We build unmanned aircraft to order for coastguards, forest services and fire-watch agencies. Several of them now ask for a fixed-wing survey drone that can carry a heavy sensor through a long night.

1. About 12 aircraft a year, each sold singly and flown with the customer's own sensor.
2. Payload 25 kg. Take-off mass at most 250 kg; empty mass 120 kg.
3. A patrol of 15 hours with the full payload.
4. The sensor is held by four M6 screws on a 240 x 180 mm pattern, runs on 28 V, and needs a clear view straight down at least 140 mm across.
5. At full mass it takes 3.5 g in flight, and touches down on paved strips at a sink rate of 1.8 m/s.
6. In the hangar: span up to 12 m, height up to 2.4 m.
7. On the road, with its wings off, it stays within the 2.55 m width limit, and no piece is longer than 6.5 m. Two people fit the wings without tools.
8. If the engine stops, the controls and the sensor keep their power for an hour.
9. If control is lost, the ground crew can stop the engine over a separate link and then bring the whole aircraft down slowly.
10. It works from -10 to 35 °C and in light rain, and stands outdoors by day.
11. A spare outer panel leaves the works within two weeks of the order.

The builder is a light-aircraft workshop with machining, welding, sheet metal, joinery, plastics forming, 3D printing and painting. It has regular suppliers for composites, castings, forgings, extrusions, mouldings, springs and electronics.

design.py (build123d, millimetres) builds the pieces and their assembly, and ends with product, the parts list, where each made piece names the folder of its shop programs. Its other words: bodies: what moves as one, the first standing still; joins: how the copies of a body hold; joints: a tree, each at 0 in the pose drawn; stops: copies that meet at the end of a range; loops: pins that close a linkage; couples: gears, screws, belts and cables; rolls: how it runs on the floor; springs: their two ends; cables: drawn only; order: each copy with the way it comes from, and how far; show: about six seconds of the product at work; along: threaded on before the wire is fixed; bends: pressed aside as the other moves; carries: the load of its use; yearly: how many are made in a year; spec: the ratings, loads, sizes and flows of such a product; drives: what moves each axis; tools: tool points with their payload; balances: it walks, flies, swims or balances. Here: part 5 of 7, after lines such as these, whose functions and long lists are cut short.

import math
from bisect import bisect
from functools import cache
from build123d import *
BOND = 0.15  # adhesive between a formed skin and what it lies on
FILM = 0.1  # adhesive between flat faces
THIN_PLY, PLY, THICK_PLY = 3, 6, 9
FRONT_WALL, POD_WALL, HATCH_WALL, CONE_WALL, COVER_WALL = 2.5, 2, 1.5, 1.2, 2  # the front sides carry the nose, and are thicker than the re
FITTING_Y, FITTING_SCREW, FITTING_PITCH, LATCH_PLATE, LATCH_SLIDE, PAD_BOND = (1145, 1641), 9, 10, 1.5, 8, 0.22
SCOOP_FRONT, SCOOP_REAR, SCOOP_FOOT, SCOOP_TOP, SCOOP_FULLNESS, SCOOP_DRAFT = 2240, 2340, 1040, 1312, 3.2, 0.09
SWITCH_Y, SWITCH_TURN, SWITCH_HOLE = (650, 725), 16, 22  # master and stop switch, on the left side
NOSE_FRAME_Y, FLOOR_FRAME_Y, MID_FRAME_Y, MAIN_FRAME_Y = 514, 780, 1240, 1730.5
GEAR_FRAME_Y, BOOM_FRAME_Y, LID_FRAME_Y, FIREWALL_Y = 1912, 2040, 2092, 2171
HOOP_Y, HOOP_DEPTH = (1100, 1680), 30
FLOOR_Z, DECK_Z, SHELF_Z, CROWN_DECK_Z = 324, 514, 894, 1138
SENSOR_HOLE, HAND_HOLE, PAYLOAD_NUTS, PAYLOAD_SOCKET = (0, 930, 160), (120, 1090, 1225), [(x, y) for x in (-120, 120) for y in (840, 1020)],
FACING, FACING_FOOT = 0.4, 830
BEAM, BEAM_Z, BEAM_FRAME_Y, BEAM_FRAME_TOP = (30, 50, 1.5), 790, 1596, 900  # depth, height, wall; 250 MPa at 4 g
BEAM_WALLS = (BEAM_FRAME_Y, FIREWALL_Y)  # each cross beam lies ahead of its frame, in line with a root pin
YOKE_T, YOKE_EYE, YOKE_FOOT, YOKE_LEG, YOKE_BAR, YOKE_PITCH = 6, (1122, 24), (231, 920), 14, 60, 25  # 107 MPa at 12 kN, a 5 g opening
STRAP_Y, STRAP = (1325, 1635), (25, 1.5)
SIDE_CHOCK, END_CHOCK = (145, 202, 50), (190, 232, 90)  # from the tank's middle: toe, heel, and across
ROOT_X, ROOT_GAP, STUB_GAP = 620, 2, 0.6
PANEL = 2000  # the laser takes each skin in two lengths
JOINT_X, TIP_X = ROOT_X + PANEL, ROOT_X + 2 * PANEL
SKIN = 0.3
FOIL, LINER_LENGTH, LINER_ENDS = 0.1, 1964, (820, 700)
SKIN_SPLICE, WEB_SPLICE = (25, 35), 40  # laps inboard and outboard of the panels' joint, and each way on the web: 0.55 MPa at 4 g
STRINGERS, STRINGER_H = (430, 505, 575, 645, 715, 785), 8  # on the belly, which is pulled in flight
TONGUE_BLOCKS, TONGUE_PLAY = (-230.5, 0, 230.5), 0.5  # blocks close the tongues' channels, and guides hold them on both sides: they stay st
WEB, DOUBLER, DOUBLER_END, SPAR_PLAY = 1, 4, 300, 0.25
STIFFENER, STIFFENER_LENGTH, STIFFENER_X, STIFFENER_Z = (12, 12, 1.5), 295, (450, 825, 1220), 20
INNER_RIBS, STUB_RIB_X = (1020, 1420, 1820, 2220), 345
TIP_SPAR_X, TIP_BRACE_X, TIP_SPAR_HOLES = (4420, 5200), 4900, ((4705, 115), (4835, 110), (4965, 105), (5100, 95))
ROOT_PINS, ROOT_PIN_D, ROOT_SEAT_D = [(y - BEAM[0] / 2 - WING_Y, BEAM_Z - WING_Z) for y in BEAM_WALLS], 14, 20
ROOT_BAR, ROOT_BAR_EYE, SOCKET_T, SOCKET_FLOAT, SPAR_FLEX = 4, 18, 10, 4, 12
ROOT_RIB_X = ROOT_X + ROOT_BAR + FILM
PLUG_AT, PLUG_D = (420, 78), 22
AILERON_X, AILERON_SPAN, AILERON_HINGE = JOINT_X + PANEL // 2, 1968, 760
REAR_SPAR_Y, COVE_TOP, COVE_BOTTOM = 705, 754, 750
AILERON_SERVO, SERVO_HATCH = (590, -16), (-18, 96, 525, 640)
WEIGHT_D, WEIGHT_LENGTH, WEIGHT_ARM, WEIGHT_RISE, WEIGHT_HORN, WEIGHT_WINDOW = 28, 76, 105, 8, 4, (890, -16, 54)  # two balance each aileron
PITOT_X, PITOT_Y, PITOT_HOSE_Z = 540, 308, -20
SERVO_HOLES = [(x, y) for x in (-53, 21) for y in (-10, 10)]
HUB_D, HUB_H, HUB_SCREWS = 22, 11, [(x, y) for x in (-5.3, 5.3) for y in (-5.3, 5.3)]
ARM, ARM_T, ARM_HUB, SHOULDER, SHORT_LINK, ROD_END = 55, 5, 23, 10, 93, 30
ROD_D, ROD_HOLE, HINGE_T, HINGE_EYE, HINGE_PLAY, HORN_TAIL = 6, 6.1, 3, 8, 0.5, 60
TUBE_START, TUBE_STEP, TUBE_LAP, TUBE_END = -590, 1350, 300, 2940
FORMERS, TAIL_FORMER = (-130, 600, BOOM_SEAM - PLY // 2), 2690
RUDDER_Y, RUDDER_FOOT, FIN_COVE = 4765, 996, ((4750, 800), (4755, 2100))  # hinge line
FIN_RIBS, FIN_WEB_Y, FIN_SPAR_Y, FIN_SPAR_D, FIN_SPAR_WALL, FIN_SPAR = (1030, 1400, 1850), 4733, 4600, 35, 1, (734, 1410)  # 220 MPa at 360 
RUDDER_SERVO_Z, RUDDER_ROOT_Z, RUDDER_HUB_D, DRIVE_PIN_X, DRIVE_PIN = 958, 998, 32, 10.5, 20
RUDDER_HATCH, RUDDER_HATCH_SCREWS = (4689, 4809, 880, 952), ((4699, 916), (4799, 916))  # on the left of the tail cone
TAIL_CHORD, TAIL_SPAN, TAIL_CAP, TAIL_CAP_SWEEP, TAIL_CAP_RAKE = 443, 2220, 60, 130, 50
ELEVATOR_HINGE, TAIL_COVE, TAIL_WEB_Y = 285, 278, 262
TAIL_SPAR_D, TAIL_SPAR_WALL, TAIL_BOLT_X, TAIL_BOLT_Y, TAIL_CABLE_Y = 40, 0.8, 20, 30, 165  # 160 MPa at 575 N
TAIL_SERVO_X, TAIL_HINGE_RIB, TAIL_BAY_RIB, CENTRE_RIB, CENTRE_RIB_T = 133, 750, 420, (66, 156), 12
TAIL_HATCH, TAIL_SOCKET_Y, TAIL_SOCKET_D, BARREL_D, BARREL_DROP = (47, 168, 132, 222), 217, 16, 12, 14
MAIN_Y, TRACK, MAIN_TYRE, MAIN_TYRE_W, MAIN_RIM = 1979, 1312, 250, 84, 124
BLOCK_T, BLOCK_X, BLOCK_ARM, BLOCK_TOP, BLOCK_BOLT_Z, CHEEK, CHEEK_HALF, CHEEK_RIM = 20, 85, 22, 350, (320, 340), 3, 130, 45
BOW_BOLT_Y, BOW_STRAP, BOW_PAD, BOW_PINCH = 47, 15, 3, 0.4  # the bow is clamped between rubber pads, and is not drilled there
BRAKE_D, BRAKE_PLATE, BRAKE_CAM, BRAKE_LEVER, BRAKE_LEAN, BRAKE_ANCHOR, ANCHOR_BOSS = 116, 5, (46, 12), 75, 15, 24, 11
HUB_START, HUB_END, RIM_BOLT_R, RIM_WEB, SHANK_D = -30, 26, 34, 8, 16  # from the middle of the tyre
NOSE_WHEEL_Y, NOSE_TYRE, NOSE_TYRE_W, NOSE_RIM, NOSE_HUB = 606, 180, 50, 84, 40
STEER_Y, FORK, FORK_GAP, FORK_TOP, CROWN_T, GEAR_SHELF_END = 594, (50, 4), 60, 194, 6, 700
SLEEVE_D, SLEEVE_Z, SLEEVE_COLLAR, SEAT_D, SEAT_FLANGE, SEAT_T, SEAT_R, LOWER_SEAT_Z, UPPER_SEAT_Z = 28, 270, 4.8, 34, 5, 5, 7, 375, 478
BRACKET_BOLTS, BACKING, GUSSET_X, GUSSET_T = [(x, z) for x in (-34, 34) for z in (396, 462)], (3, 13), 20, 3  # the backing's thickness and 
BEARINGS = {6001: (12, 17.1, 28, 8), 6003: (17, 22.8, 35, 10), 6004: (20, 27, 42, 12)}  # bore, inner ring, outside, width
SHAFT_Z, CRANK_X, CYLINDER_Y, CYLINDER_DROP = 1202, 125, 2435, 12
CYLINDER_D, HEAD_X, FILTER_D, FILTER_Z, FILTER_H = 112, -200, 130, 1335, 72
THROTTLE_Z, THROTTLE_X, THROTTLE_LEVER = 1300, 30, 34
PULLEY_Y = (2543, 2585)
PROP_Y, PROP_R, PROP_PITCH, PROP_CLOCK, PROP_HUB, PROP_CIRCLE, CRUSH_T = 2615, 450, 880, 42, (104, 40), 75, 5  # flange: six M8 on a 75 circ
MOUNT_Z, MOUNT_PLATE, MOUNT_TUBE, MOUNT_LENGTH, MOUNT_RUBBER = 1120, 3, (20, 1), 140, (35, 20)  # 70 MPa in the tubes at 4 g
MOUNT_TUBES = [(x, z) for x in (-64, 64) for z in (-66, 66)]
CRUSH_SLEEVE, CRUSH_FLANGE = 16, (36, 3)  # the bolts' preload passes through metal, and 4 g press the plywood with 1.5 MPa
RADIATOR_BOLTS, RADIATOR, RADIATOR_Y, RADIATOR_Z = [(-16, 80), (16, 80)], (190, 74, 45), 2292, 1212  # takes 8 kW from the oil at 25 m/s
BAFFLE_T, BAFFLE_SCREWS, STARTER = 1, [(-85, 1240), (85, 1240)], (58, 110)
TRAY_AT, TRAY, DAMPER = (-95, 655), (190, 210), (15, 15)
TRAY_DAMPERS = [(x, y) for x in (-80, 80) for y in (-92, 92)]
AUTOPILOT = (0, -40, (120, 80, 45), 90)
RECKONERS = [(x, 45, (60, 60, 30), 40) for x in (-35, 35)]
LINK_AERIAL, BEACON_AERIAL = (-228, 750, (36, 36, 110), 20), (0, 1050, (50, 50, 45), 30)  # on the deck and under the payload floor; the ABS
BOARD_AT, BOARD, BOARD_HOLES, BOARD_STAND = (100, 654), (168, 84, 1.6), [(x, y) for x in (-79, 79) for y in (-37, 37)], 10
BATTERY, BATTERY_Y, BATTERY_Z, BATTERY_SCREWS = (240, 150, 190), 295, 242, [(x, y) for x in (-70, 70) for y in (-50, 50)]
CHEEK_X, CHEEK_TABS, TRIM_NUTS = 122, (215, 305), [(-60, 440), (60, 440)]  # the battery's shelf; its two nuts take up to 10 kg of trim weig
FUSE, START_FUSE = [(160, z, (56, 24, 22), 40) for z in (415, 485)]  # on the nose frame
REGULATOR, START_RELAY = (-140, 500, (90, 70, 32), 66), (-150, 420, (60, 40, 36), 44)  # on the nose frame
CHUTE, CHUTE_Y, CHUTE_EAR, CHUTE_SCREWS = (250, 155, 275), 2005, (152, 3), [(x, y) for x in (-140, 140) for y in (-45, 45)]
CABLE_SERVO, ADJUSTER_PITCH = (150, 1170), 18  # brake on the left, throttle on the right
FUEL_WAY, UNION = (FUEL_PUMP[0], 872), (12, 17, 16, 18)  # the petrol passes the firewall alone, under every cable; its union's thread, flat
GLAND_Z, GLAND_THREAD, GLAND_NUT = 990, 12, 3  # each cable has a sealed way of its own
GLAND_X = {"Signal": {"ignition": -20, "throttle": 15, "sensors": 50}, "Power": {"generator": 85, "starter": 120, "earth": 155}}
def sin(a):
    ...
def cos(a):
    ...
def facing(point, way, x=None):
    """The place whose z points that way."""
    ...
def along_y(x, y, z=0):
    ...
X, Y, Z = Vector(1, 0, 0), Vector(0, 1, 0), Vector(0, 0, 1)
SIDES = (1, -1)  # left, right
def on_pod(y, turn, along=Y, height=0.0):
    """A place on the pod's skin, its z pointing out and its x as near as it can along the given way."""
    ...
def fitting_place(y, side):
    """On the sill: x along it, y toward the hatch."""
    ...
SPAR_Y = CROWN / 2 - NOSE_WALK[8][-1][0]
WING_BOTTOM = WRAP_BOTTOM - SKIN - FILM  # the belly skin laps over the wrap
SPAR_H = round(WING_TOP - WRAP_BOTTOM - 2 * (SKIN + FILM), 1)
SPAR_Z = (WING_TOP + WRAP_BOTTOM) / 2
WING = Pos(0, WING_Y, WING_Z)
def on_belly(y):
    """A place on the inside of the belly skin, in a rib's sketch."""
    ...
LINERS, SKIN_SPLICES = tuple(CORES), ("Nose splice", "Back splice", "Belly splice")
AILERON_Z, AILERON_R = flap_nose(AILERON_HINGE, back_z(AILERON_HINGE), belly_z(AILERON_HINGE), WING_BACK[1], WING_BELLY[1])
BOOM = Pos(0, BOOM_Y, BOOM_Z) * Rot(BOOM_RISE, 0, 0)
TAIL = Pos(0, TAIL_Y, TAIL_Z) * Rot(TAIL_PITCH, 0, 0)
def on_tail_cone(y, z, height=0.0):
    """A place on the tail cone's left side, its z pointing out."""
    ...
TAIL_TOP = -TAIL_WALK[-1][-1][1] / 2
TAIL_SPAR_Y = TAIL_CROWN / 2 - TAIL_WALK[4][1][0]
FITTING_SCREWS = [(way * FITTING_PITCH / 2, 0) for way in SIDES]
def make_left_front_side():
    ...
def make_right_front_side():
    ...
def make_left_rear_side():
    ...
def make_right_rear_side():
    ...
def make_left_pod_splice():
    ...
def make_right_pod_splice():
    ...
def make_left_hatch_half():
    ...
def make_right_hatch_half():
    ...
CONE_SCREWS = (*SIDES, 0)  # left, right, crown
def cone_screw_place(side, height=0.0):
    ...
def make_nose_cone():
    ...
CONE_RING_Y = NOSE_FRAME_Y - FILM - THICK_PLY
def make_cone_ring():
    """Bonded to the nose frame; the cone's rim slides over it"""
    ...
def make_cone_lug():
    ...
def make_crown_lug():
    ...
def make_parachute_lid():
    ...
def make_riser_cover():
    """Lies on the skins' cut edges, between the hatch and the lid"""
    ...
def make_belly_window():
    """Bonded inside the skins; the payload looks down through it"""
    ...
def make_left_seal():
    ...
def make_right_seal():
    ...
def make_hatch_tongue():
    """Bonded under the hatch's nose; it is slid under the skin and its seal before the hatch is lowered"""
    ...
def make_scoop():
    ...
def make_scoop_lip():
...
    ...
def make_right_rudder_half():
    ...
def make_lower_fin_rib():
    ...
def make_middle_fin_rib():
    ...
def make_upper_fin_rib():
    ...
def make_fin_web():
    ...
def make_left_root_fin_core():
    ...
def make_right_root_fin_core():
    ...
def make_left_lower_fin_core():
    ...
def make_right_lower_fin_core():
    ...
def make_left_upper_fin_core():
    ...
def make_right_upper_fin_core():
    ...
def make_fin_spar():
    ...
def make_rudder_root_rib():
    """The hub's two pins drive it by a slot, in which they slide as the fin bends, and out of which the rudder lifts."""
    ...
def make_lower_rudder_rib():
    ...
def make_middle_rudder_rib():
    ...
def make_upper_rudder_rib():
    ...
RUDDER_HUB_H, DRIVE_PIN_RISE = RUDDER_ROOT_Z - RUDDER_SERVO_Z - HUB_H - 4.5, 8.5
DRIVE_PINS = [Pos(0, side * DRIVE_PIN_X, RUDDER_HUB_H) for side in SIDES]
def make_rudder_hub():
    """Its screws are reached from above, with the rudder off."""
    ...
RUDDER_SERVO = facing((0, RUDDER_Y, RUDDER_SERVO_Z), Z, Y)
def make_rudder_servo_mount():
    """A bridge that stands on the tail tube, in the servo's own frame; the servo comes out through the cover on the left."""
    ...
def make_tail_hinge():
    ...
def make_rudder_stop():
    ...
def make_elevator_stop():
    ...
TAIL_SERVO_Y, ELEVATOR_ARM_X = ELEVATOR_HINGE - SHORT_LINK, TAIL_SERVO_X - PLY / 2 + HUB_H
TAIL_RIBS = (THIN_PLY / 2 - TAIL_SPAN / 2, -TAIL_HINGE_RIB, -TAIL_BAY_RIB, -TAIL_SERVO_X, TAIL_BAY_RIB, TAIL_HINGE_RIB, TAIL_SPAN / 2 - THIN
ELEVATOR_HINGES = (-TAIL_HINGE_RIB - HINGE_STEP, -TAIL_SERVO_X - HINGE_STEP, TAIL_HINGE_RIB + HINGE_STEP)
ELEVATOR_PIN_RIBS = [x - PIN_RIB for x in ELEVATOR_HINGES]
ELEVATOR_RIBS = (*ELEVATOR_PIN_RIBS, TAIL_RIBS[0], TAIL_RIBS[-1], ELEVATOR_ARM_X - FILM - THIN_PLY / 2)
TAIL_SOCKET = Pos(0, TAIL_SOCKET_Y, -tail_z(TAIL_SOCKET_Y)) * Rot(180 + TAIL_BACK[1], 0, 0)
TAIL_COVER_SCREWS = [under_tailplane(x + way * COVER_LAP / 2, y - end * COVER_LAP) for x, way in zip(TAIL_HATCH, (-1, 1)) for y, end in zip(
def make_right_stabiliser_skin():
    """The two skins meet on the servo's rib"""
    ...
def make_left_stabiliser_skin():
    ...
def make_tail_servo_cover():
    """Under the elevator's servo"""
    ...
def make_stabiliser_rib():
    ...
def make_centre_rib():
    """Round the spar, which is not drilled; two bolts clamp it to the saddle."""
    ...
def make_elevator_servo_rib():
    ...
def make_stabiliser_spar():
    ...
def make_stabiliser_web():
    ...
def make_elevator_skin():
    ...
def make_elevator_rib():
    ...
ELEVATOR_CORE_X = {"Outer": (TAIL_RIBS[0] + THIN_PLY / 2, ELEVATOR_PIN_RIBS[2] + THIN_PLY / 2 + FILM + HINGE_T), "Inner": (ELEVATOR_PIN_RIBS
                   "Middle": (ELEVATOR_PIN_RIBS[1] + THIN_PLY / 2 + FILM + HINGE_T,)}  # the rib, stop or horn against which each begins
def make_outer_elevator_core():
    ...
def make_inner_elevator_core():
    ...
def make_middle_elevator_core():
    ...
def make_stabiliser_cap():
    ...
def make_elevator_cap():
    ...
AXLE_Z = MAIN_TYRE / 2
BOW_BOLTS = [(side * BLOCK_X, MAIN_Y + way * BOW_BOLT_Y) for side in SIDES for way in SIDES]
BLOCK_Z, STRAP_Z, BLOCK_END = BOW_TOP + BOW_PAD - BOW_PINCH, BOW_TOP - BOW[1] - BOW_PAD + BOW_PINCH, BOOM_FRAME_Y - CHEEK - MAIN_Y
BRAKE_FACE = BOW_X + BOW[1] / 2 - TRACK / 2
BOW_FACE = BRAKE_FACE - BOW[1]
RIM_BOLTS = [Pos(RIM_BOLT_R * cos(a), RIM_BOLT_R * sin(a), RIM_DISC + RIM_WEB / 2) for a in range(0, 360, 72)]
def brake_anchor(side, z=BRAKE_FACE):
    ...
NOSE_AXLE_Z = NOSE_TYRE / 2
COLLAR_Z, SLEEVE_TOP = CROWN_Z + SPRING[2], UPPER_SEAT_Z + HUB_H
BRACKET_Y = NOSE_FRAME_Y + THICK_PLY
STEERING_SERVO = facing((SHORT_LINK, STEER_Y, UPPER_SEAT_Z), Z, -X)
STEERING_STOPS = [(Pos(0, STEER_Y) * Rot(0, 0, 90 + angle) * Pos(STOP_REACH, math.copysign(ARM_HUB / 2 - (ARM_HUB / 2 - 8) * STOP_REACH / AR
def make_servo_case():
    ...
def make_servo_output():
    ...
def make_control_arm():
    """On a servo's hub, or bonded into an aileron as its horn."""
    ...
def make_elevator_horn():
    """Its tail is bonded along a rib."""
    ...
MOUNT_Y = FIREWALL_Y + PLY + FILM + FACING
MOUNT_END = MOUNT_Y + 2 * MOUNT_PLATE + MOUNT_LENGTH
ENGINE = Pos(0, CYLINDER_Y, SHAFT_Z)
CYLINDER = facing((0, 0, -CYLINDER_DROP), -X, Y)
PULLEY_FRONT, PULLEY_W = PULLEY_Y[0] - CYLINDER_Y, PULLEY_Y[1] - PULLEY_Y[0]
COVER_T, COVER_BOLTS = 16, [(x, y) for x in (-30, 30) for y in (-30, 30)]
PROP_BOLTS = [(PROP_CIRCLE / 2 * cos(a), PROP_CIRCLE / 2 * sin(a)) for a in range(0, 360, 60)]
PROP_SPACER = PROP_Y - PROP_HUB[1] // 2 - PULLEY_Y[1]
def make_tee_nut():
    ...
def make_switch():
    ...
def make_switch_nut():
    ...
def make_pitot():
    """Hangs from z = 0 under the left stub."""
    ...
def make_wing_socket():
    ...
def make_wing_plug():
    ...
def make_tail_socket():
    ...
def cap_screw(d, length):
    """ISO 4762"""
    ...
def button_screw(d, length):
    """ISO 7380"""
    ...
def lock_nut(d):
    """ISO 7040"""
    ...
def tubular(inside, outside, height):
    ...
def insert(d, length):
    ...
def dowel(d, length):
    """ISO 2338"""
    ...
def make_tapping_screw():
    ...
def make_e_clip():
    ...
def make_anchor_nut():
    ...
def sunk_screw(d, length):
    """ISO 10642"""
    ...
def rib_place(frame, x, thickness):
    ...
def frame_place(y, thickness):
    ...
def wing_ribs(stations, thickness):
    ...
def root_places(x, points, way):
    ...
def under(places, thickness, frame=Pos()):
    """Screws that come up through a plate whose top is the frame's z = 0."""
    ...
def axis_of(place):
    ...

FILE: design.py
SPARS = [WING * Pos(0, SPAR_Y, SPAR_Z) * Rot(0, 0, turn) for turn in (0, 180)]
BAYS = [WING * Pos(side * AILERON_X, 0, 0) for side in SIDES]
TIPS = [WING * Pos(side * TIP_X, 0, 0) for side in SIDES]
TAIL_TIPS = [TAIL * Rot(0, turn, 0) * Pos(TAIL_SPAN / 2 + FILM, 0, 0) for turn in (0, 180)]
WHEELS = [facing((side * TRACK / 2, MAIN_Y, AXLE_Z), X * side, Y) for side in SIDES]
NOSE_WHEEL = facing((0, NOSE_WHEEL_Y, NOSE_AXLE_Z), X, Y)
BRAKE_CAMS = [wheel * Pos(BRAKE_CAM[0], side * BRAKE_CAM[1], BRAKE_FACE) * Rot(0, 0, side * (BRAKE_LEAN - 90)) for wheel, side in zip(WHEELS, SIDES)]
THROTTLE = facing((THROTTLE_X, CYLINDER_Y, THROTTLE_Z), -X, (0, sin(40), -cos(40)))
HEAD = ENGINE * CYLINDER * Pos(0, 0, -HEAD_X - COVER_T)
CRANK = along_y(CRANK_X, PULLEY_Y[0], SHAFT_Z)
PULLEY = facing((0, PULLEY_Y[0], SHAFT_Z), Y, (sin(PROP_CLOCK), 0, cos(PROP_CLOCK)))
CRUSH = PULLEY * Pos(0, 0, PULLEY_W + PROP_SPACER + PROP_HUB[1])
DECK = Pos(0, 0, DECK_Z + PLY)
TRAY_TOP = DECK * Pos(*TRAY_AT, DAMPER[1] + PLY)
NOSE_WALL, MAIN_WALL, GEAR_WALL, FIRE_WALL = (Pos(0, y, 0) * Plane.XZ.location for y in (NOSE_FRAME_Y, MAIN_FRAME_Y, GEAR_FRAME_Y, FIREWALL_Y))
YOKE_Y, UNDER_FLOOR = MAIN_FRAME_Y + THICK_PLY + FILM, Pos(0, 0, FLOOR_Z)
STEERING_ARM = Pos(0, STEER_Y, SLEEVE_TOP) * Rot(0, 0, 90)
RUDDER_HUB = RUDDER_SERVO * Pos(0, 0, HUB_H)
WEB_FACES = (SPAR_PLAY + WEB + FILM, SPAR_PLAY - FILM)  # where pieces are bonded: on the inner caps' side, and on the outer caps' side
WASHER, WHEEL_WASHER, UNION_WASHER = 1.6, 2, 2.5
INNER_LINER, OUTER_LINER = (ROOT_RIB_X + PLY + JOINT_X - SKIN_SPLICE[0]) / 2, TIP_X - FILM - LINER_LENGTH / 2
LINER_X = dict(zip(LINERS, ([INNER_LINER, OUTER_LINER], [INNER_LINER], [OUTER_LINER])))
COVER_PLACES = [*(bay * SERVO_COVER * facing((x, y, 0), -Z, X) for bay in BAYS for x, y in COVER_SCREWS), *(TAIL * place for place in TAIL_COVER_SCREWS)]
WEIGHT_HORNS = [bay * facing((way * (AILERON_SPAN / 2 + FILM), AILERON_HINGE, AILERON_Z), X * way, (0, -cos(WEIGHT_RISE), sin(WEIGHT_RISE))) for bay in BAYS for way in (-1, 1)]
AILERON_AXES, ELEVATOR_AXIS = [bay * Pos(0, AILERON_HINGE, AILERON_Z) for bay in BAYS], TAIL * Pos(0, ELEVATOR_HINGE, 0)
HINGE_PINS = [*(axis * facing((x - THIN_PLY / 2 - FILM, 0, 0), X, -Z) for axis in AILERON_AXES for x in AILERON_PIN_RIBS),
              *(facing((0, RUDDER_Y, z + THIN_PLY + FILM), -Z, -X) for z in RUDDER_RIBS), *(ELEVATOR_AXIS * facing((x - THIN_PLY / 2 - FILM, 0, 0), X, -Z) for x in ELEVATOR_PIN_RIBS)]
STOP_STEP = THIN_PLY / 2 + FILM + HINGE_T / 2

# Each servo: its case, the turn of its arm, and the plate that it hangs on
SERVOS = {"left aileron": (BAYS[0] * facing((PLY / 2, *AILERON_SERVO), -X, Y), 90, PLY),
          "right aileron": (BAYS[1] * facing((PLY / 2, *AILERON_SERVO), -X, Y), 90, PLY),
          "elevator": (TAIL * facing((TAIL_SERVO_X - PLY / 2, TAIL_SERVO_Y, 0), X, Y), -90, PLY),
          "steering": (STEERING_SERVO, -90, SEAT_T),
          "brake": (facing((CABLE_SERVO[0], CABLE_SERVO[1], FLOOR_Z + PLY), -Z, Y), -90, PLY),
          "throttle": (facing((-CABLE_SERVO[0], CABLE_SERVO[1], FLOOR_Z + PLY), -Z, Y), 90, PLY),
          "rudder": (RUDDER_SERVO, 0, PLY)}
ARMS = [case * Pos(0, 0, HUB_H) * Rot(0, 0, turn) for case, turn, _ in SERVOS.values()][:-1]
HORNS = [*(bay * facing((AILERON_ARM_X, AILERON_HINGE, AILERON_Z), -X, -Z) for bay in BAYS), TAIL * facing((ELEVATOR_ARM_X, ELEVATOR_HINGE, 0), X, -Z), STEERING_ARM]
LINKS = [[(lever * Pos(ARM, 0, ARM_T + SHOULDER / 2)).position for lever in pair] for pair in zip(ARMS, HORNS)]
ROD_LENGTHS = [round((b - a).length - 2 * (ROD_END - 12)) for a, b in LINKS]
PUSHRODS = [facing((a + b) / 2 + (b - a).normalized() * length / 2, b - a) for (a, b), length in zip(LINKS, ROD_LENGTHS)]

LATCHES = [fitting_place(y, side) for side in SIDES for y in FITTING_Y]

AT = {
    "Cone lug": [cone_screw_place(side, -CONE_WALL - BOND) for side in SIDES],
    "Cone insert": [cone_screw_place(side, -CONE_WALL - BOND) for side in CONE_SCREWS],
    "Cone screw": [cone_screw_place(side) for side in CONE_SCREWS],
    "Hatch latch": LATCHES,
    "Latch keeper": LATCHES,
    "Latch slider": [latch * Pos(0, 0, LATCH_PLATE + 0.05) for latch in LATCHES],
    "Fitting screw": [latch * Pos(x, above * FITTING_SCREW, LATCH_PLATE) for latch in LATCHES for above in SIDES for x, _ in FITTING_SCREWS],
    "Latch pad": [fitting_place(y, side) * Pos(0, above * FITTING_SCREW, -wall - PAD_BOND) for side in SIDES for above, wall in zip(SIDES, (HATCH_WALL, FRONT_WALL)) for y in FITTING_Y],
    "Switch": [on_pod(y, SWITCH_TURN) for y in SWITCH_Y],
    "Switch nut": [on_pod(y, SWITCH_TURN, height=-FRONT_WALL - 0.3) * Rot(180, 0, 0) for y in SWITCH_Y],
    "Cross beam": [Pos(0, y - BEAM[0] / 2, BEAM_Z) for y in BEAM_WALLS],
    "Beam bolt": [facing((x, y - BEAM[2], z), -Y) for y in BEAM_WALLS for x, z in BEAM_BOLTS],
    "Beam washer": [along_y(x, y + PLY, z) for y in BEAM_WALLS for x, z in BEAM_BOLTS],
    "Yoke bolt": [along_y(x, YOKE_Y + YOKE_T, z) for x, z in YOKE_BOLTS],
    "Yoke washer": [facing((x, MAIN_FRAME_Y, z), -Y) for x, z in YOKE_BOLTS],
    "Tee nut": [facing((x, y, z - FILM), -Z) for places, z in ((shifted(CHUTE_SCREWS, 0, CHUTE_Y), CROWN_DECK_Z), (PAYLOAD_NUTS, FLOOR_Z), (TRIM_NUTS, BATTERY_Z - PLY)) for x, y in places],

    "Inner web": [spar * frame_place(SPAR_PLAY, WEB) for spar in SPARS],
    "Outer web": [spar * frame_place(SPAR_PLAY, WEB) for spar in SPARS],
    "Doubler": [spar * frame_place(WEB_FACES[0], DOUBLER) for spar in SPARS],
    "Web splice": [spar * frame_place(WEB_FACES[1] - WEB, WEB) for spar in SPARS],
    "Tongue block": [rib_place(spar, x, THICK_PLY) for spar in SPARS for x in TONGUE_BLOCKS],
    "Stop block": [rib_place(spar, STOP_X, THICK_PLY) for spar in SPARS],
    "Inner cap": [spar * Rot(0, turn, 0) * Pos(cos(turn) * sum(INNER_CAP_X) / 2, WEB_FACES[0], -SPAR_H / 2) for spar in SPARS for turn in (0, 180)],
    "Outer cap": [spar * Rot(0, turn, 0) * Pos(cos(turn) * sum(OUTER_CAP_X) / 2, WEB_FACES[1], -SPAR_H / 2) * Rot(0, 0, 180) for spar in SPARS for turn in (0, 180)],
    "Root bar": wing_ribs([ROOT_X + ROOT_BAR / 2], ROOT_BAR),
    "Root cleat": [spar * facing((ROOT_X - FILM, y, 0), Y * way, -Z * way) for spar in SPARS for y, way in zip(WEB_FACES, SIDES)],
    "Drag plate": [WING * Pos(0, SPAR_Y + side * y, ROOT_PINS[0][1] - side * PLY / 2) * Rot(0, 90 - side * 90, 0) for side, y in zip(SIDES, WEB_FACES[::-1])],
    "Nose rib": wing_ribs([*INNER_RIBS, *(AILERON_X + x for x in OUTER_RIBS), RIB_STATIONS[-1][0], AILERON_X], THIN_PLY),
    "Rear rib": wing_ribs(INNER_RIBS, THIN_PLY),
    "Short rib": wing_ribs([*(AILERON_X + x for x in OUTER_RIBS), RIB_STATIONS[-1][0]], THIN_PLY),
    **{f"{name} {part} rib": wing_ribs([x], thickness) for name, x, thickness in (("Root", *RIB_STATIONS[0]), ("Joint", JOINT_RIB_X, THIN_PLY)) for part in ("nose", "rear")},
    "Servo rib": wing_ribs([AILERON_X], PLY),
    "Tip rib": wing_ribs([TIP_X + FILM + PLY / 2], PLY),
    **{f"Stub {part} rib": wing_ribs([STUB_RIB_X, ROOT_X - ROOT_GAP - THIN_PLY / 2], THIN_PLY) for part in ("nose", "rear")},
    **{f"{name} stop": [rib_place(spar, STOP_X, THIN_PLY) for spar in SPARS] for name in ("Spar", "Cap")},
    "Root pin": root_places(ROOT_X, ROOT_PINS, -1),
    "Wing plug": root_places(ROOT_RIB_X, [PLUG_AT], -1),
    "Root socket": root_places(ROOT_X - ROOT_GAP - SOCKET_T, ROOT_PINS[:1], 1),
    "Slotted socket": root_places(ROOT_X - ROOT_GAP - SOCKET_T, ROOT_PINS[1:], 1),
    "Wing socket": root_places(ROOT_X - ROOT_GAP - THIN_PLY, [PLUG_AT], 1),
    "Main pin": [SPARS[0] * along_y(x, 0) for x, _ in MAIN_PINS],
    "Pin handle": [SPARS[0] * Pos(x, PIN_EYE.position.Z, 0) * Rot(0, 0, 90 + side * 90) for (x, _), side in zip(MAIN_PINS, SIDES)],
    "Pin nut": [SPARS[0] * along_y(x, 0) for x, _ in MAIN_PINS],
    "Pin bush": [SPARS[1] * along_y(x, 0) for x, _ in MAIN_PINS],
    "Web stiffener": [spar * Pos(x, WEB_FACES[0], STIFFENER_Z) for spar in SPARS for x in STIFFENER_X],
    "Tip spar": [spar * frame_place(WEB_FACES[0], THIN_PLY) for spar in SPARS],
    "Tip brace": wing_ribs([TIP_BRACE_X], THIN_PLY),
    "Stringer": [rib_place(WING, side * INNER_LINER, 0) * on_belly(y) * facing((-THIN_PLY / 2, 0, 0), X, -Z) for side in SIDES for y in STRINGERS],
    **{f"{name} {layer}": [WING * Pos(side * x, 0, 0) for side in SIDES for x in LINER_X[name]] for name in LINERS for layer in ("core", "foil")},
    **{name: [WING * Pos(side * (JOINT_X + (SKIN_SPLICE[1] - SKIN_SPLICE[0]) / 2), 0, 0) for side in SIDES] for name in SKIN_SPLICES},
    "Inner wrap": [WING * Pos(side * (ROOT_X + PANEL / 2), 0, 0) for side in SIDES],
    "Inner belly": [WING * Pos(side * (ROOT_X + PANEL / 2), 0, 0) for side in SIDES],
    "Outer wrap": BAYS,
    "Outer belly": BAYS,
    "Servo cover": [bay * SERVO_COVER * Pos(0, 0, -SKIN) for bay in BAYS],
    "Anchor nut": [place * Pos(0, 0, -SKIN - FILM) * Rot(180, 0, 0) for place in COVER_PLACES],
    "Servo cover screw": [place * Pos(0, 0, SKIN) for place in COVER_PLACES],
    "Rear spar": [bay * frame_place(REAR_SPAR_Y, THIN_PLY) for bay in BAYS],
    "Aileron hinge": [rib_place(axis, x, HINGE_T) for axis in AILERON_AXES for x in AILERON_HINGES],
    "Aileron stop": [rib_place(axis, AILERON_PIN_RIBS[1] + STOP_STEP, HINGE_T) for axis in AILERON_AXES],
    "Hinge pin": HINGE_PINS,
    "Hinge clip": [place * Pos(0, 0, PIN_GROOVE[0] + 0.05) for place in HINGE_PINS],
    "Aileron skin": BAYS,
    "Aileron rib": [rib_place(bay, x, THIN_PLY) for bay in BAYS for x in AILERON_RIBS],
    "Weight horn": WEIGHT_HORNS,
    "Balance weight": [horn * Pos(WEIGHT_ARM, 0, 0) for horn in WEIGHT_HORNS],
    "Weight screw": [horn * Pos(WEIGHT_ARM, 0, WEIGHT_HORN) for horn in WEIGHT_HORNS],

    "Boom half": [BOOM * Rot(0, turn, 0) for turn in (0, 180)],
    "Tail hinge": [*(Pos(0, RUDDER_Y, z) * Rot(0, 0, 90) for z in RUDDER_HINGES), *(rib_place(ELEVATOR_AXIS, x, HINGE_T) for x in ELEVATOR_HINGES)],
    "Lap ring": [BOOM * frame_place(v, THICK_PLY) for v in (TUBE_STEP - TUBE_LAP, TUBE_STEP - THICK_PLY)],
    "Drive pin": [RUDDER_HUB * place * Pos(0, 0, DRIVE_PIN_RISE - DRIVE_PIN) for place in DRIVE_PINS],
    "Hub screw": [RUDDER_HUB * Pos(x, y, RUDDER_HUB_H) for x, y in HUB_SCREWS],
    "Mount insert": [on_tail_cone(y, z, -COVER_WALL - BOND) for y, z in RUDDER_HATCH_SCREWS],
    "Rudder cover screw": [on_tail_cone(y, z) for y, z in RUDDER_HATCH_SCREWS],
    "Barrel nut": [TAIL * Pos(0, y, -TAIL_TOP - BARREL_DROP) for _, y in TAIL_BOLTS[:2]],
    "Centre rib": [rib_place(TAIL, side * TAIL_BOLT_X, CENTRE_RIB_T) for side in SIDES],
    "Elevator stop": [rib_place(ELEVATOR_AXIS, x + STOP_STEP, HINGE_T) for x in ELEVATOR_PIN_RIBS],
    "Tail washer": [TAIL * Pos(x, y, TAIL_BOLT_SEAT) for x, y in TAIL_BOLTS],
    "Tail bolt": [TAIL * Pos(x, y, TAIL_BOLT_SEAT + WASHER) for x, y in TAIL_BOLTS],
    "Stabiliser rib": [rib_place(TAIL, x, THIN_PLY) for x in TAIL_RIBS],
    "Elevator rib": [rib_place(TAIL, x, THIN_PLY) for x in ELEVATOR_RIBS],
    **{f"{name} elevator core": [ELEVATOR_AXIS * Pos(x + FILM, 0, 0) for x in starts] for name, starts in ELEVATOR_CORE_X.items()},
    "Stabiliser cap": TAIL_TIPS,
    "Elevator cap": TAIL_TIPS,

    "Servo": [case for case, _, _ in SERVOS.values()],
    "Servo output": [case * Rot(0, 0, turn) for case, turn, _ in SERVOS.values()],
    "Servo screw": [case * Pos(x, y, thickness) for case, _, thickness in SERVOS.values() for x, y in SERVO_HOLES],
    "Control arm": ARMS + HORNS[:2],
    "Arm screw": [arm * Pos(x, y, ARM_T) for arm in (*ARMS, STEERING_ARM) for x, y in HUB_SCREWS],
    "Shoulder screw": [lever * Pos(ARM, 0, ARM_T + SHOULDER) for lever in ARMS + HORNS],
    "Shoulder nut": [lever * facing((ARM, 0, 0), -Z) for lever in ARMS + HORNS],
    "Cable adjuster": [along_y(x, MID_FRAME_Y + 20, CABLE_Z) for x in ADJUSTERS],
    "Adjuster nut": [facing((x, y, CABLE_Z), Y * way, X) for x in ADJUSTERS for y, way in ((MID_FRAME_Y + PLY, 1), (MID_FRAME_Y, -1))],
    "Rod end": [facing(a, axis_of(arm), b - a) for arm, pins in zip(ARMS, LINKS) for a, b in (pins, pins[::-1])],
    "Long pushrod": PUSHRODS[:2],
    "Short pushrod": PUSHRODS[2:],

    "Gear block": [rib_place(Pos(0, MAIN_Y, 0), side * BLOCK_X, BLOCK_T) for side in SIDES],
    "Bow strap": [Pos(side * BLOCK_X, MAIN_Y, STRAP_Z - BOW_STRAP / 2) for side in SIDES],
    "Bow pad": [facing((side * BLOCK_X, MAIN_Y, z), Z * way, X) for z, way in ((BLOCK_Z, -1), (STRAP_Z, 1)) for side in SIDES],
    "Bow spacer": [Pos(x, y, STRAP_Z) for x, y in BOW_BOLTS],
    "Block washer": [facing((x, y, z), Y * way) for y, way in ((GEAR_FRAME_Y, -1), (BOOM_FRAME_Y + PLY, 1)) for x, z in BLOCK_BOLTS],
    "Bow bolt": under(BOW_BOLTS, BOW_STRAP, Pos(0, 0, STRAP_Z)),
    "Stub axle": WHEELS,
    "Axle nut": [wheel * facing((0, 0, BOW_FACE), -Z) for wheel in WHEELS],
    "Wheel washer": [wheel * Pos(0, 0, HUB_END) for wheel in WHEELS],
    "Wheel nut": [wheel * Pos(0, 0, HUB_END + WHEEL_WASHER) for wheel in WHEELS],
    "Anchor screw": [wheel * brake_anchor(side, BOW_FACE) for wheel, side in zip(WHEELS, SIDES)],
    "Brake lever": BRAKE_CAMS,
    "Main distance tube": [wheel * Pos(0, 0, HUB_START + BEARINGS[6003][3]) for wheel in WHEELS],
    "Main rim": WHEELS,
    "Main tyre": WHEELS,
    "Rim bolt": [wheel * place for wheel in WHEELS for place in RIM_BOLTS],
    "Main inner ring": [wheel * Pos(0, 0, z) for wheel in WHEELS for z in (HUB_START, HUB_END - BEARINGS[6003][3])],
    "Nose inner ring": [NOSE_WHEEL * Pos(0, 0, z) for z in (-NOSE_HUB / 2, NOSE_HUB / 2 - BEARINGS[6001][3])],
    "Fork leg": [NOSE_WHEEL * Pos(0, 0, z) for z in (-FORK_GAP / 2 - FORK[1], FORK_GAP / 2)],
    "Axle spacer": [NOSE_WHEEL * Pos(0, 0, z) for z in (-FORK_GAP / 2, NOSE_HUB / 2)],
    "Axle screw": [NOSE_WHEEL * facing((0, 0, way * (FORK_GAP / 2 + FORK[1])), Z * way) for way in SIDES],
    "Steering bush": [Pos(0, STEER_Y, LOWER_SEAT_Z), facing((0, STEER_Y, UPPER_SEAT_Z + SEAT_T), -Z)],
    "Bracket gusset": [rib_place(Pos(), side * GUSSET_X, GUSSET_T) for side in SIDES],
    "Bracket bolt": [facing((x, NOSE_FRAME_Y - BACKING[0], z), -Y) for x, z in BRACKET_BOLTS],
    "Stop washer": [Pos(stop.X, stop.Y, UPPER_SEAT_Z + SEAT_T) for stop in STEERING_STOPS],
    "Stop nut": [facing((stop.X, stop.Y, UPPER_SEAT_Z), -Z) for stop in STEERING_STOPS],
    "Bracket nut": [along_y(x, BRACKET_Y + SEAT_T, z) for x, z in BRACKET_BOLTS],

    "Mount plate": [Pos(0, 0, MOUNT_Z) * frame_place(y, MOUNT_PLATE) for y in (MOUNT_Y, MOUNT_END - MOUNT_PLATE)],
    "Mount tube": [along_y(x, MOUNT_Y + MOUNT_PLATE, MOUNT_Z + z) for x, z in MOUNT_TUBES],
    "Rubber mount": [along_y(x, MOUNT_END, z) for x, z in ENGINE_BOLTS],
    "Mount screw": [facing((x, MOUNT_END - MOUNT_PLATE, z), -Y) for x, z in ENGINE_BOLTS],
    "Crush sleeve": [along_y(x, FIREWALL_Y - FILM, z) for x, z in ENGINE_BOLTS],
    "Firewall washer": [facing((x, FIREWALL_Y - FILM - CRUSH_FLANGE[1], z), -Y) for x, z in ENGINE_BOLTS],
    "Firewall nut": [along_y(x, MOUNT_Y + MOUNT_PLATE, z) for x, z in ENGINE_BOLTS],
    "Radiator screw": [along_y(x, MOUNT_END, MOUNT_Z + z) for x, z in RADIATOR_BOLTS],
    "Baffle screw": [facing((x, RADIATOR_Y - BAFFLE_T, z), -Y) for x, z in BAFFLE_SCREWS],
    "Cover screw": [HEAD * Pos(x, y, COVER_T / 2) for x, y in COVER_BOLTS],
    "Pulley inner ring": [PULLEY * Pos(0, 0, z) for z in (0, PULLEY_W - BEARINGS[6004][3])],
    "Propeller bolt": [CRUSH * Pos(x, y, CRUSH_T) for x, y in PROP_BOLTS],

    "Side chock": [place * Pos(0, 0, TANK_Z) * frame_place(-THICK_PLY / 2, THICK_PLY) for place in chock_places(SIDE_CHOCK, 0)],
    "End chock": [place * Pos(0, 0, TANK_Z) * frame_place(-THICK_PLY / 2, THICK_PLY) for place in chock_places(END_CHOCK, 90)],
    "Tank strap": [Pos(0, y, TANK_Z) * Plane.XZ.location for y in STRAP_Y],
    "Reckoner": [TRAY_TOP * Pos(*unit[:2]) for unit in RECKONERS],
    "Damper": [DECK * Pos(x, y) for x, y in shifted(TRAY_DAMPERS, *TRAY_AT)],
    "Board pillar": [DECK * Pos(x, y) for x, y in shifted(BOARD_HOLES, *BOARD_AT)],
    "Board screw": [DECK * Pos(x, y, BOARD_STAND + BOARD[2]) for x, y in shifted(BOARD_HOLES, *BOARD_AT)],
    "Pillar screw": under(shifted(BOARD_HOLES, *BOARD_AT), PLY, DECK),
    "Tray screw": [TRAY_TOP * Pos(x, y) for x, y in TRAY_DAMPERS],
    "Autopilot screw": under(unit_screws(AUTOPILOT, *RECKONERS), PLY, TRAY_TOP),
    "Deck screw": under(shifted(TRAY_DAMPERS, *TRAY_AT) + unit_screws(*DECK_UNITS), PLY, DECK),
    "Fuel screw": under(unit_screws(*MAIN_UNITS), THICK_PLY, MAIN_WALL),
    "Aerial screw": [UNDER_FLOOR * Pos(x, y, PLY) for x, y in unit_screws(BEACON_AERIAL)],
    **{f"{kind} gland": [along_y(x, MOUNT_Y, GLAND_Z) for x in lines.values()] for kind, lines in GLAND_X.items()},
    **{f"{kind} gland nut": [FIRE_WALL * Pos(x, GLAND_Z) for x in lines.values()] for kind, lines in GLAND_X.items()},
    "Fuel union": [along_y(FUEL_WAY[0], MOUNT_Y, FUEL_WAY[1])],
    "Union washer": [FIRE_WALL * Pos(*FUEL_WAY)],
    "Union nut": [FIRE_WALL * Pos(*FUEL_WAY, UNION_WASHER)],
    "Hose grommet": [facing((FUEL_WAY[0], y - FILM, FUEL_WAY[1]), -Y) for y in (GEAR_FRAME_Y, BOOM_FRAME_Y)],
    "Brake grommet": [GEAR_WALL * Pos(x, z, FILM) for x, z in BRAKE_WAYS],
    "Regulator screw": under(unit_screws(REGULATOR, START_RELAY), THICK_PLY, NOSE_WALL),
    "Fuse screw": under(unit_screws(FUSE, START_FUSE), THICK_PLY, NOSE_WALL),
    "Shelf cheek": [rib_place(Pos(), side * (CHEEK_X + PLY / 2), PLY) for side in SIDES],
    "Battery washer": under(BATTERY_SCREWS, PLY, Pos(0, BATTERY_Y, BATTERY_Z)),
    "Parachute screw": [Pos(x, CHUTE_Y + y, CROWN_DECK_Z + PLY + CHUTE_EAR[1]) for x, y in CHUTE_SCREWS],
}
AT["Hinge bush"] = AT["Aileron hinge"] + AT["Tail hinge"]
AT |= {on: [place * Pos(0, 0, WASHER) for place in AT[washer]] for on, washer in (
    ("Block screw", "Block washer"), ("Beam nut", "Beam washer"), ("Firewall bolt", "Firewall washer"), ("Yoke nut", "Yoke washer"),
    ("Stop screw", "Stop washer"), ("Battery screw", "Battery washer"))}
AT["Side pad"], AT["End pad"] = AT["Side chock"], AT["End chock"]
AT["Jam nut"] = [place * facing((ROD_END, 0, 0), X, Y) for place in AT["Rod end"]]
AT |= {f"{name} outer ring": AT[f"{name} inner ring"] for name in ("Main", "Nose", "Pulley")}


if __name__ == "__main__":
    assembly = Compound(children=[
        Pos() * make_nose_cone(),  # Nose cone-1
        frame_place(CONE_RING_Y, THICK_PLY) * make_cone_ring(),  # Cone ring-1
        *[place * make_cone_lug() for place in AT["Cone lug"]],  # Cone lug
        cone_screw_place(0, -CONE_WALL - BOND) * make_crown_lug(),  # Crown lug-1
        *[place * insert(4, 8) for place in AT["Cone insert"]],  # Cone insert
        *[place * button_screw(4, 10) for place in AT["Cone screw"]],  # Cone screw
        Pos() * make_left_front_side(),  # Left front side-1
        Pos() * make_right_front_side(),  # Right front side-1
        Pos() * make_left_rear_side(),  # Left rear side-1
        Pos() * make_right_rear_side(),  # Right rear side-1
        Pos() * make_left_pod_splice(),  # Left pod splice-1
        Pos() * make_right_pod_splice(),  # Right pod splice-1
        Pos() * make_left_hatch_half(),  # Left hatch half-1
        Pos() * make_right_hatch_half(),  # Right hatch half-1
        Pos() * make_left_seal(),  # Left seal-1
        Pos() * make_right_seal(),  # Right seal-1
        Pos() * make_hatch_tongue(),  # Hatch tongue-1
        Pos() * make_belly_window(),  # Belly window-1
        frame_place(HOOP_Y[0], PLY) * make_front_hoop(),  # Front hoop-1
        frame_place(HOOP_Y[1], PLY) * make_rear_hoop(),  # Rear hoop-1
        *[place * make_latch_pad() for place in AT["Latch pad"]],  # Latch pad
        *[place * make_hatch_latch() for place in AT["Hatch latch"]],  # Hatch latch
        *[place * make_latch_keeper() for place in AT["Latch keeper"]],  # Latch keeper
        *[place * make_latch_slider() for place in AT["Latch slider"]],  # Latch slider
        *[place * make_tapping_screw() for place in AT["Fitting screw"]],  # Fitting screw

        Pos() * make_parachute_lid(),  # Parachute lid-1
        Pos() * make_riser_cover(),  # Riser cover-1
        Pos() * make_scoop(),  # Scoop-1
        frame_place(SCOOP_FRONT - FILM, 0) * make_scoop_lip(),  # Scoop lip-1
        Pos() * make_wheel_skirt(),  # Wheel skirt-1
        Pos() * make_left_root_fillet(),  # Left root fillet-1
        Pos() * make_right_root_fillet(),  # Right root fillet-1
        *[place * make_switch() for place in AT["Switch"]],  # Switch
        *[place * make_switch_nut() for place in AT["Switch nut"]],  # Switch nut
        frame_place(NOSE_FRAME_Y, THICK_PLY) * make_nose_frame(),  # Nose frame-1
        frame_place(FLOOR_FRAME_Y, PLY) * make_floor_frame(),  # Floor frame-1
        frame_place(MID_FRAME_Y, PLY) * make_mid_frame(),  # Mid frame-1
        frame_place(MAIN_FRAME_Y, THICK_PLY) * make_main_frame(),  # Main frame-1
        frame_place(YOKE_Y, YOKE_T) * make_riser_yoke(),  # Riser yoke-1
        along_y(0, YOKE_Y + YOKE_T - FILM, YOKE_EYE[0]) * make_fairlead(),  # Fairlead-1
        *[place * cap_screw(6, 25) for place in AT["Yoke bolt"]],  # Yoke bolt
        *[place * tubular(6.4, 18, WASHER) for place in AT["Yoke washer"]],  # Yoke washer
        *[place * lock_nut(6) for place in AT["Yoke nut"]],  # Yoke nut
        frame_place(GEAR_FRAME_Y, PLY) * make_gear_frame(),  # Gear frame-1
        frame_place(BOOM_FRAME_Y, PLY) * make_boom_frame(),  # Boom frame-1
        frame_place(LID_FRAME_Y, PLY) * make_lid_frame(),  # Lid frame-1
        frame_place(FIREWALL_Y, PLY) * make_firewall(),  # Firewall-1
        frame_place(MOUNT_Y - FACING, FACING) * make_firewall_facing(),  # Firewall facing-1
        Pos(0, 0, DECK_Z) * make_deck(),  # Deck-1
        Pos(0, 0, FLOOR_Z) * make_payload_floor(),  # Payload floor-1
        Pos(0, 0, FLOOR_Z) * make_tank_floor(),  # Tank floor-1
        Pos(0, 0, SHELF_Z) * make_parachute_shelf(),  # Parachute shelf-1
        Pos(0, 0, CROWN_DECK_Z) * make_crown_deck(),  # Crown deck-1
        Pos(0, 0, CROWN_DECK_Z) * make_lid_deck(),  # Lid deck-1
        *[place * make_tee_nut() for place in AT["Tee nut"]],  # Tee nut
        Pos(*PAYLOAD_SOCKET, FLOOR_Z + PLY + FILM) * make_tail_socket(),  # Payload socket-1
        Pos(0, 0, GEAR_SHELF_Z) * make_gear_shelf(),  # Gear shelf-1
        frame_place(BEAM_FRAME_Y, PLY) * make_beam_frame(),  # Beam frame-1
        rib_place(Pos(), 0, PLY) * make_spar_guide(),  # Spar guide-1
        *[place * make_cross_beam() for place in AT["Cross beam"]],  # Cross beam
        *[place * cap_screw(8, 25) for place in AT["Beam bolt"]],  # Beam bolt
        *[place * tubular(8.4, 16, WASHER) for place in AT["Beam washer"]],  # Beam washer
        *[place * lock_nut(8) for place in AT["Beam nut"]],  # Beam nut
        *[place * make_stub_nose_rib() for place in AT["Stub nose rib"]],  # Stub nose rib
        *[place * make_stub_rear_rib() for place in AT["Stub rear rib"]],  # Stub rear rib
        *[place * make_spar_stop() for place in AT["Spar stop"]],  # Spar stop
        *[place * make_cap_stop() for place in AT["Cap stop"]],  # Cap stop
        *[place * make_root_socket() for place in AT["Root socket"]],  # Root socket
        *[place * make_slotted_socket() for place in AT["Slotted socket"]],  # Slotted socket
        *[place * make_wing_socket() for place in AT["Wing socket"]],  # Wing socket
        WING * make_left_stub_wrap(),  # Left stub wrap-1
        WING * make_right_stub_wrap(),  # Right stub wrap-1
        WING * make_left_stub_belly(),  # Left stub belly-1
        WING * make_right_stub_belly(),  # Right stub belly-1
        WING * Pos(PITOT_X, PITOT_Y, WING_BOTTOM - FILM) * make_pitot(),  # Pitot-1
        *[place * make_inner_web() for place in AT["Inner web"]],  # Inner web
        *[place * make_outer_web() for place in AT["Outer web"]],  # Outer web
        *[place * make_doubler() for place in AT["Doubler"]],  # Doubler
        *[place * make_web_splice() for place in AT["Web splice"]],  # Web splice
        *[place * make_tongue_block() for place in AT["Tongue block"]],  # Tongue block
        *[place * make_stop_block() for place in AT["Stop block"]],  # Stop block
        *[place * make_pin_bush() for place in AT["Pin bush"]],  # Pin bush
        *[place * make_pin_nut() for place in AT["Pin nut"]],  # Pin nut
        *[place * make_web_stiffener() for place in AT["Web stiffener"]],  # Web stiffener
        *[place * make_inner_cap() for place in AT["Inner cap"]],  # Inner cap
        *[place * make_outer_cap() for place in AT["Outer cap"]],  # Outer cap
        *[place * make_root_bar() for place in AT["Root bar"]],  # Root bar
        *[place * make_root_cleat() for place in AT["Root cleat"]],  # Root cleat
        *[place * make_drag_plate() for place in AT["Drag plate"]],  # Drag plate
        *[place * make_nose_rib() for place in AT["Nose rib"]],  # Nose rib
        *[place * make_rear_rib() for place in AT["Rear rib"]],  # Rear rib
        *[place * make_short_rib() for place in AT["Short rib"]],  # Short rib
        *[place * make_root_nose_rib() for place in AT["Root nose rib"]],  # Root nose rib
        *[place * make_root_rear_rib() for place in AT["Root rear rib"]],  # Root rear rib
        *[place * make_joint_nose_rib() for place in AT["Joint nose rib"]],  # Joint nose rib
        *[place * make_joint_rear_rib() for place in AT["Joint rear rib"]],  # Joint rear rib
        *[place * make_servo_rib() for place in AT["Servo rib"]],  # Servo rib
        *[place * make_tip_rib() for place in AT["Tip rib"]],  # Tip rib
        *[place * make_tip_spar() for place in AT["Tip spar"]],  # Tip spar
        *[place * make_tip_brace() for place in AT["Tip brace"]],  # Tip brace
        *[place * make_root_pin() for place in AT["Root pin"]],  # Root pin
        *[place * make_wing_plug() for place in AT["Wing plug"]],  # Wing plug
        *[place * make_main_pin() for place in AT["Main pin"]],  # Main pin
        *[place * make_pin_handle() for place in AT["Pin handle"]],  # Pin handle
        *[place * make_inner_wrap() for place in AT["Inner wrap"]],  # Inner wrap
        *[place * make_inner_belly() for place in AT["Inner belly"]],  # Inner belly
        *[place * make_outer_wrap() for place in AT["Outer wrap"]],  # Outer wrap
        *[place * make_outer_belly() for place in AT["Outer belly"]],  # Outer belly
        *[place * make_nose_splice() for place in AT["Nose splice"]],  # Nose splice
        *[place * make_back_splice() for place in AT["Back splice"]],  # Back splice
        *[place * make_belly_splice() for place in AT["Belly splice"]],  # Belly splice
        *[place * make_nose_core() for place in AT["Nose core"]],  # Nose core
        *[place * make_nose_foil() for place in AT["Nose foil"]],  # Nose foil
        *[place * make_inner_back_core() for place in AT["Inner back core"]],  # Inner back core
        *[place * make_inner_back_foil() for place in AT["Inner back foil"]],  # Inner back foil
        *[place * make_outer_back_core() for place in AT["Outer back core"]],  # Outer back core
        *[place * make_outer_back_foil() for place in AT["Outer back foil"]],  # Outer back foil
        *[place * make_stringer() for place in AT["Stringer"]],  # Stringer
        *[place * make_servo_cover() for place in AT["Servo cover"]],  # Servo cover
        *[place * make_anchor_nut() for place in AT["Anchor nut"]],  # Anchor nut
        *[place * button_screw(3, 6) for place in AT["Servo cover screw"]],  # Servo cover screw
        *[place * make_rear_spar() for place in AT["Rear spar"]],  # Rear spar
        *[place * make_aileron_hinge() for place in AT["Aileron hinge"]],  # Aileron hinge
        *[place * make_aileron_skin() for place in AT["Aileron skin"]],  # Aileron skin
        *[place * make_aileron_rib() for place in AT["Aileron rib"]],  # Aileron rib
        *[place * make_balance_weight() for place in AT["Balance weight"]],  # Balance weight
        *[place * make_weight_horn() for place in AT["Weight horn"]],  # Weight horn
        *[place * sunk_screw(6, 20) for place in AT["Weight screw"]],  # Weight screw
        *[place * make_aileron_stop() for place in AT["Aileron stop"]],  # Aileron stop
        *[place * make_hinge_pin() for place in AT["Hinge pin"]],  # Hinge pin
        *[place * make_e_clip() for place in AT["Hinge clip"]],  # Hinge clip
        TIPS[0] * make_left_tip_top(),  # Left tip top-1
        TIPS[0] * make_left_tip_bottom(),  # Left tip bottom-1
        TIPS[0] * make_left_tip_cap(),  # Left tip cap-1
        TIPS[1] * make_right_tip_top(),  # Right tip top-1
        TIPS[1] * make_right_tip_bottom(),  # Right tip bottom-1
        TIPS[1] * make_right_tip_cap(),  # Right tip cap-1
        BOOM * make_boom_tube(),  # Boom tube-1
        BOOM * make_tail_tube(),  # Tail tube-1
        *[place * make_lap_ring() for place in AT["Lap ring"]],  # Lap ring
        BOOM * make_fin_socket(),  # Fin socket-1
        BOOM * make_tail_skid(),  # Tail skid-1
        *[place * make_boom_half() for place in AT["Boom half"]],  # Boom half
        BOOM * frame_place(FORMERS[0], PLY) * make_front_former(),  # Front former-1
        BOOM * frame_place(FORMERS[1], PLY) * make_middle_former(),  # Middle former-1
        BOOM * frame_place(FORMERS[2], PLY) * make_seam_former(),  # Seam former-1
        BOOM * frame_place(TAIL_FORMER, PLY) * make_tail_former(),  # Tail former-1
        BOOM * make_left_tail_cone(),  # Left tail cone-1
        BOOM * make_right_tail_cone(),  # Right tail cone-1
        BOOM * make_tail_blister(),  # Tail blister-1
        Pos(0, FIN_SPAR_Y, FIN_SPAR[0]) * make_fin_spar(),  # Fin spar-1
        Pos(0, 0, FIN_RIBS[0]) * make_lower_fin_rib(),  # Lower fin rib-1
        Pos(0, 0, FIN_RIBS[1]) * make_middle_fin_rib(),  # Middle fin rib-1
        Pos(0, 0, FIN_RIBS[2]) * make_upper_fin_rib(),  # Upper fin rib-1
        frame_place(FIN_WEB_Y, THIN_PLY) * make_fin_web(),  # Fin web-1
        Pos() * make_left_root_fin_core(),  # Left root fin core-1
        Pos() * make_right_root_fin_core(),  # Right root fin core-1
        Pos() * make_left_lower_fin_core(),  # Left lower fin core-1
        Pos() * make_right_lower_fin_core(),  # Right lower fin core-1
        Pos() * make_left_upper_fin_core(),  # Left upper fin core-1
        Pos() * make_right_upper_fin_core(),  # Right upper fin core-1
        Pos() * make_left_fin_half(),  # Left fin half-1
        Pos() * make_right_fin_half(),  # Right fin half-1
        *[place * make_tail_hinge() for place in AT["Tail hinge"]],  # Tail hinge
        *[place * tubular(ROD_D + 0.06, HINGE_EYE + 0.04, HINGE_T) for place in AT["Hinge bush"]],  # Hinge bush
        RUDDER_SERVO * make_rudder_servo_mount(),  # Rudder servo mount-1
        RUDDER_HUB * make_rudder_hub(),  # Rudder hub-1
        *[place * dowel(ROD_D, DRIVE_PIN) for place in AT["Drive pin"]],  # Drive pin
        *[place * cap_screw(3, 30) for place in AT["Hub screw"]],  # Hub screw
        BOOM * make_rudder_servo_cover(),  # Rudder servo cover-1
        *[place * insert(4, 8) for place in AT["Mount insert"]],  # Mount insert
        *[place * button_screw(4, 10) for place in AT["Rudder cover screw"]],  # Rudder cover screw
        Pos(0, 0, RUDDER_ROOT_Z) * make_rudder_root_rib(),  # Rudder root rib-1
        Pos(0, 0, RUDDER_RIBS[0]) * make_lower_rudder_rib(),  # Lower rudder rib-1
        Pos(0, RUDDER_Y, RUDDER_RIBS[0] - FILM - HINGE_T) * Rot(0, 0, 90) * make_rudder_stop(),  # Rudder stop-1
        Pos(0, 0, RUDDER_RIBS[1]) * make_middle_rudder_rib(),  # Middle rudder rib-1
        Pos(0, 0, RUDDER_RIBS[2]) * make_upper_rudder_rib(),  # Upper rudder rib-1
        Pos() * make_left_rudder_half(),  # Left rudder half-1
        Pos() * make_right_rudder_half(),  # Right rudder half-1
        TAIL * make_tail_saddle(),  # Tail saddle-1
        *[place * make_barrel_nut() for place in AT["Barrel nut"]],  # Barrel nut
        *[place * tubular(6.4, 12, WASHER) for place in AT["Tail washer"]],  # Tail washer
        *[place * button_screw(6, 65) for place in AT["Tail bolt"]],  # Tail bolt
        TAIL * Pos(0, TAIL_SPAR_Y, 0) * make_stabiliser_spar(),  # Stabiliser spar-1
        *[place * make_stabiliser_rib() for place in AT["Stabiliser rib"]],  # Stabiliser rib
        *[place * make_centre_rib() for place in AT["Centre rib"]],  # Centre rib
        rib_place(TAIL, TAIL_SERVO_X, PLY) * make_elevator_servo_rib(),  # Elevator servo rib-1
        TAIL * frame_place(TAIL_WEB_Y, THIN_PLY) * make_stabiliser_web(),  # Stabiliser web-1
        TAIL * make_left_stabiliser_skin(),  # Left stabiliser skin-1
        TAIL * make_right_stabiliser_skin(),  # Right stabiliser skin-1
        TAIL * make_tail_servo_cover(),  # Tail servo cover-1
        TAIL * TAIL_SOCKET * Pos(0, 0, FILM) * make_tail_socket(),  # Tail socket-1
        *[place * make_stabiliser_cap() for place in AT["Stabiliser cap"]],  # Stabiliser cap
        HORNS[2] * make_elevator_horn(),  # Elevator horn-1
        TAIL * make_elevator_skin(),  # Elevator skin-1
        *[place * make_elevator_rib() for place in AT["Elevator rib"]],  # Elevator rib
        *[place * make_outer_elevator_core() for place in AT["Outer elevator core"]],  # Outer elevator core
        *[place * make_inner_elevator_core() for place in AT["Inner elevator core"]],  # Inner elevator core
        *[place * make_middle_elevator_core() for place in AT["Middle elevator core"]],  # Middle elevator core
        *[place * make_elevator_cap() for place in AT["Elevator cap"]],  # Elevator cap
        *[place * make_elevator_stop() for place in AT["Elevator stop"]],  # Elevator stop
        *[place * make_servo_case() for place in AT["Servo"]],  # Servo
        *[place * make_servo_output() for place in AT["Servo output"]],  # Servo output
        *[place * button_screw(4, 12) for place in AT["Servo screw"]],  # Servo screw
        *[place * make_control_arm() for place in AT["Control arm"]],  # Control arm
        *[place * cap_screw(3, 10) for place in AT["Arm screw"]],  # Arm screw
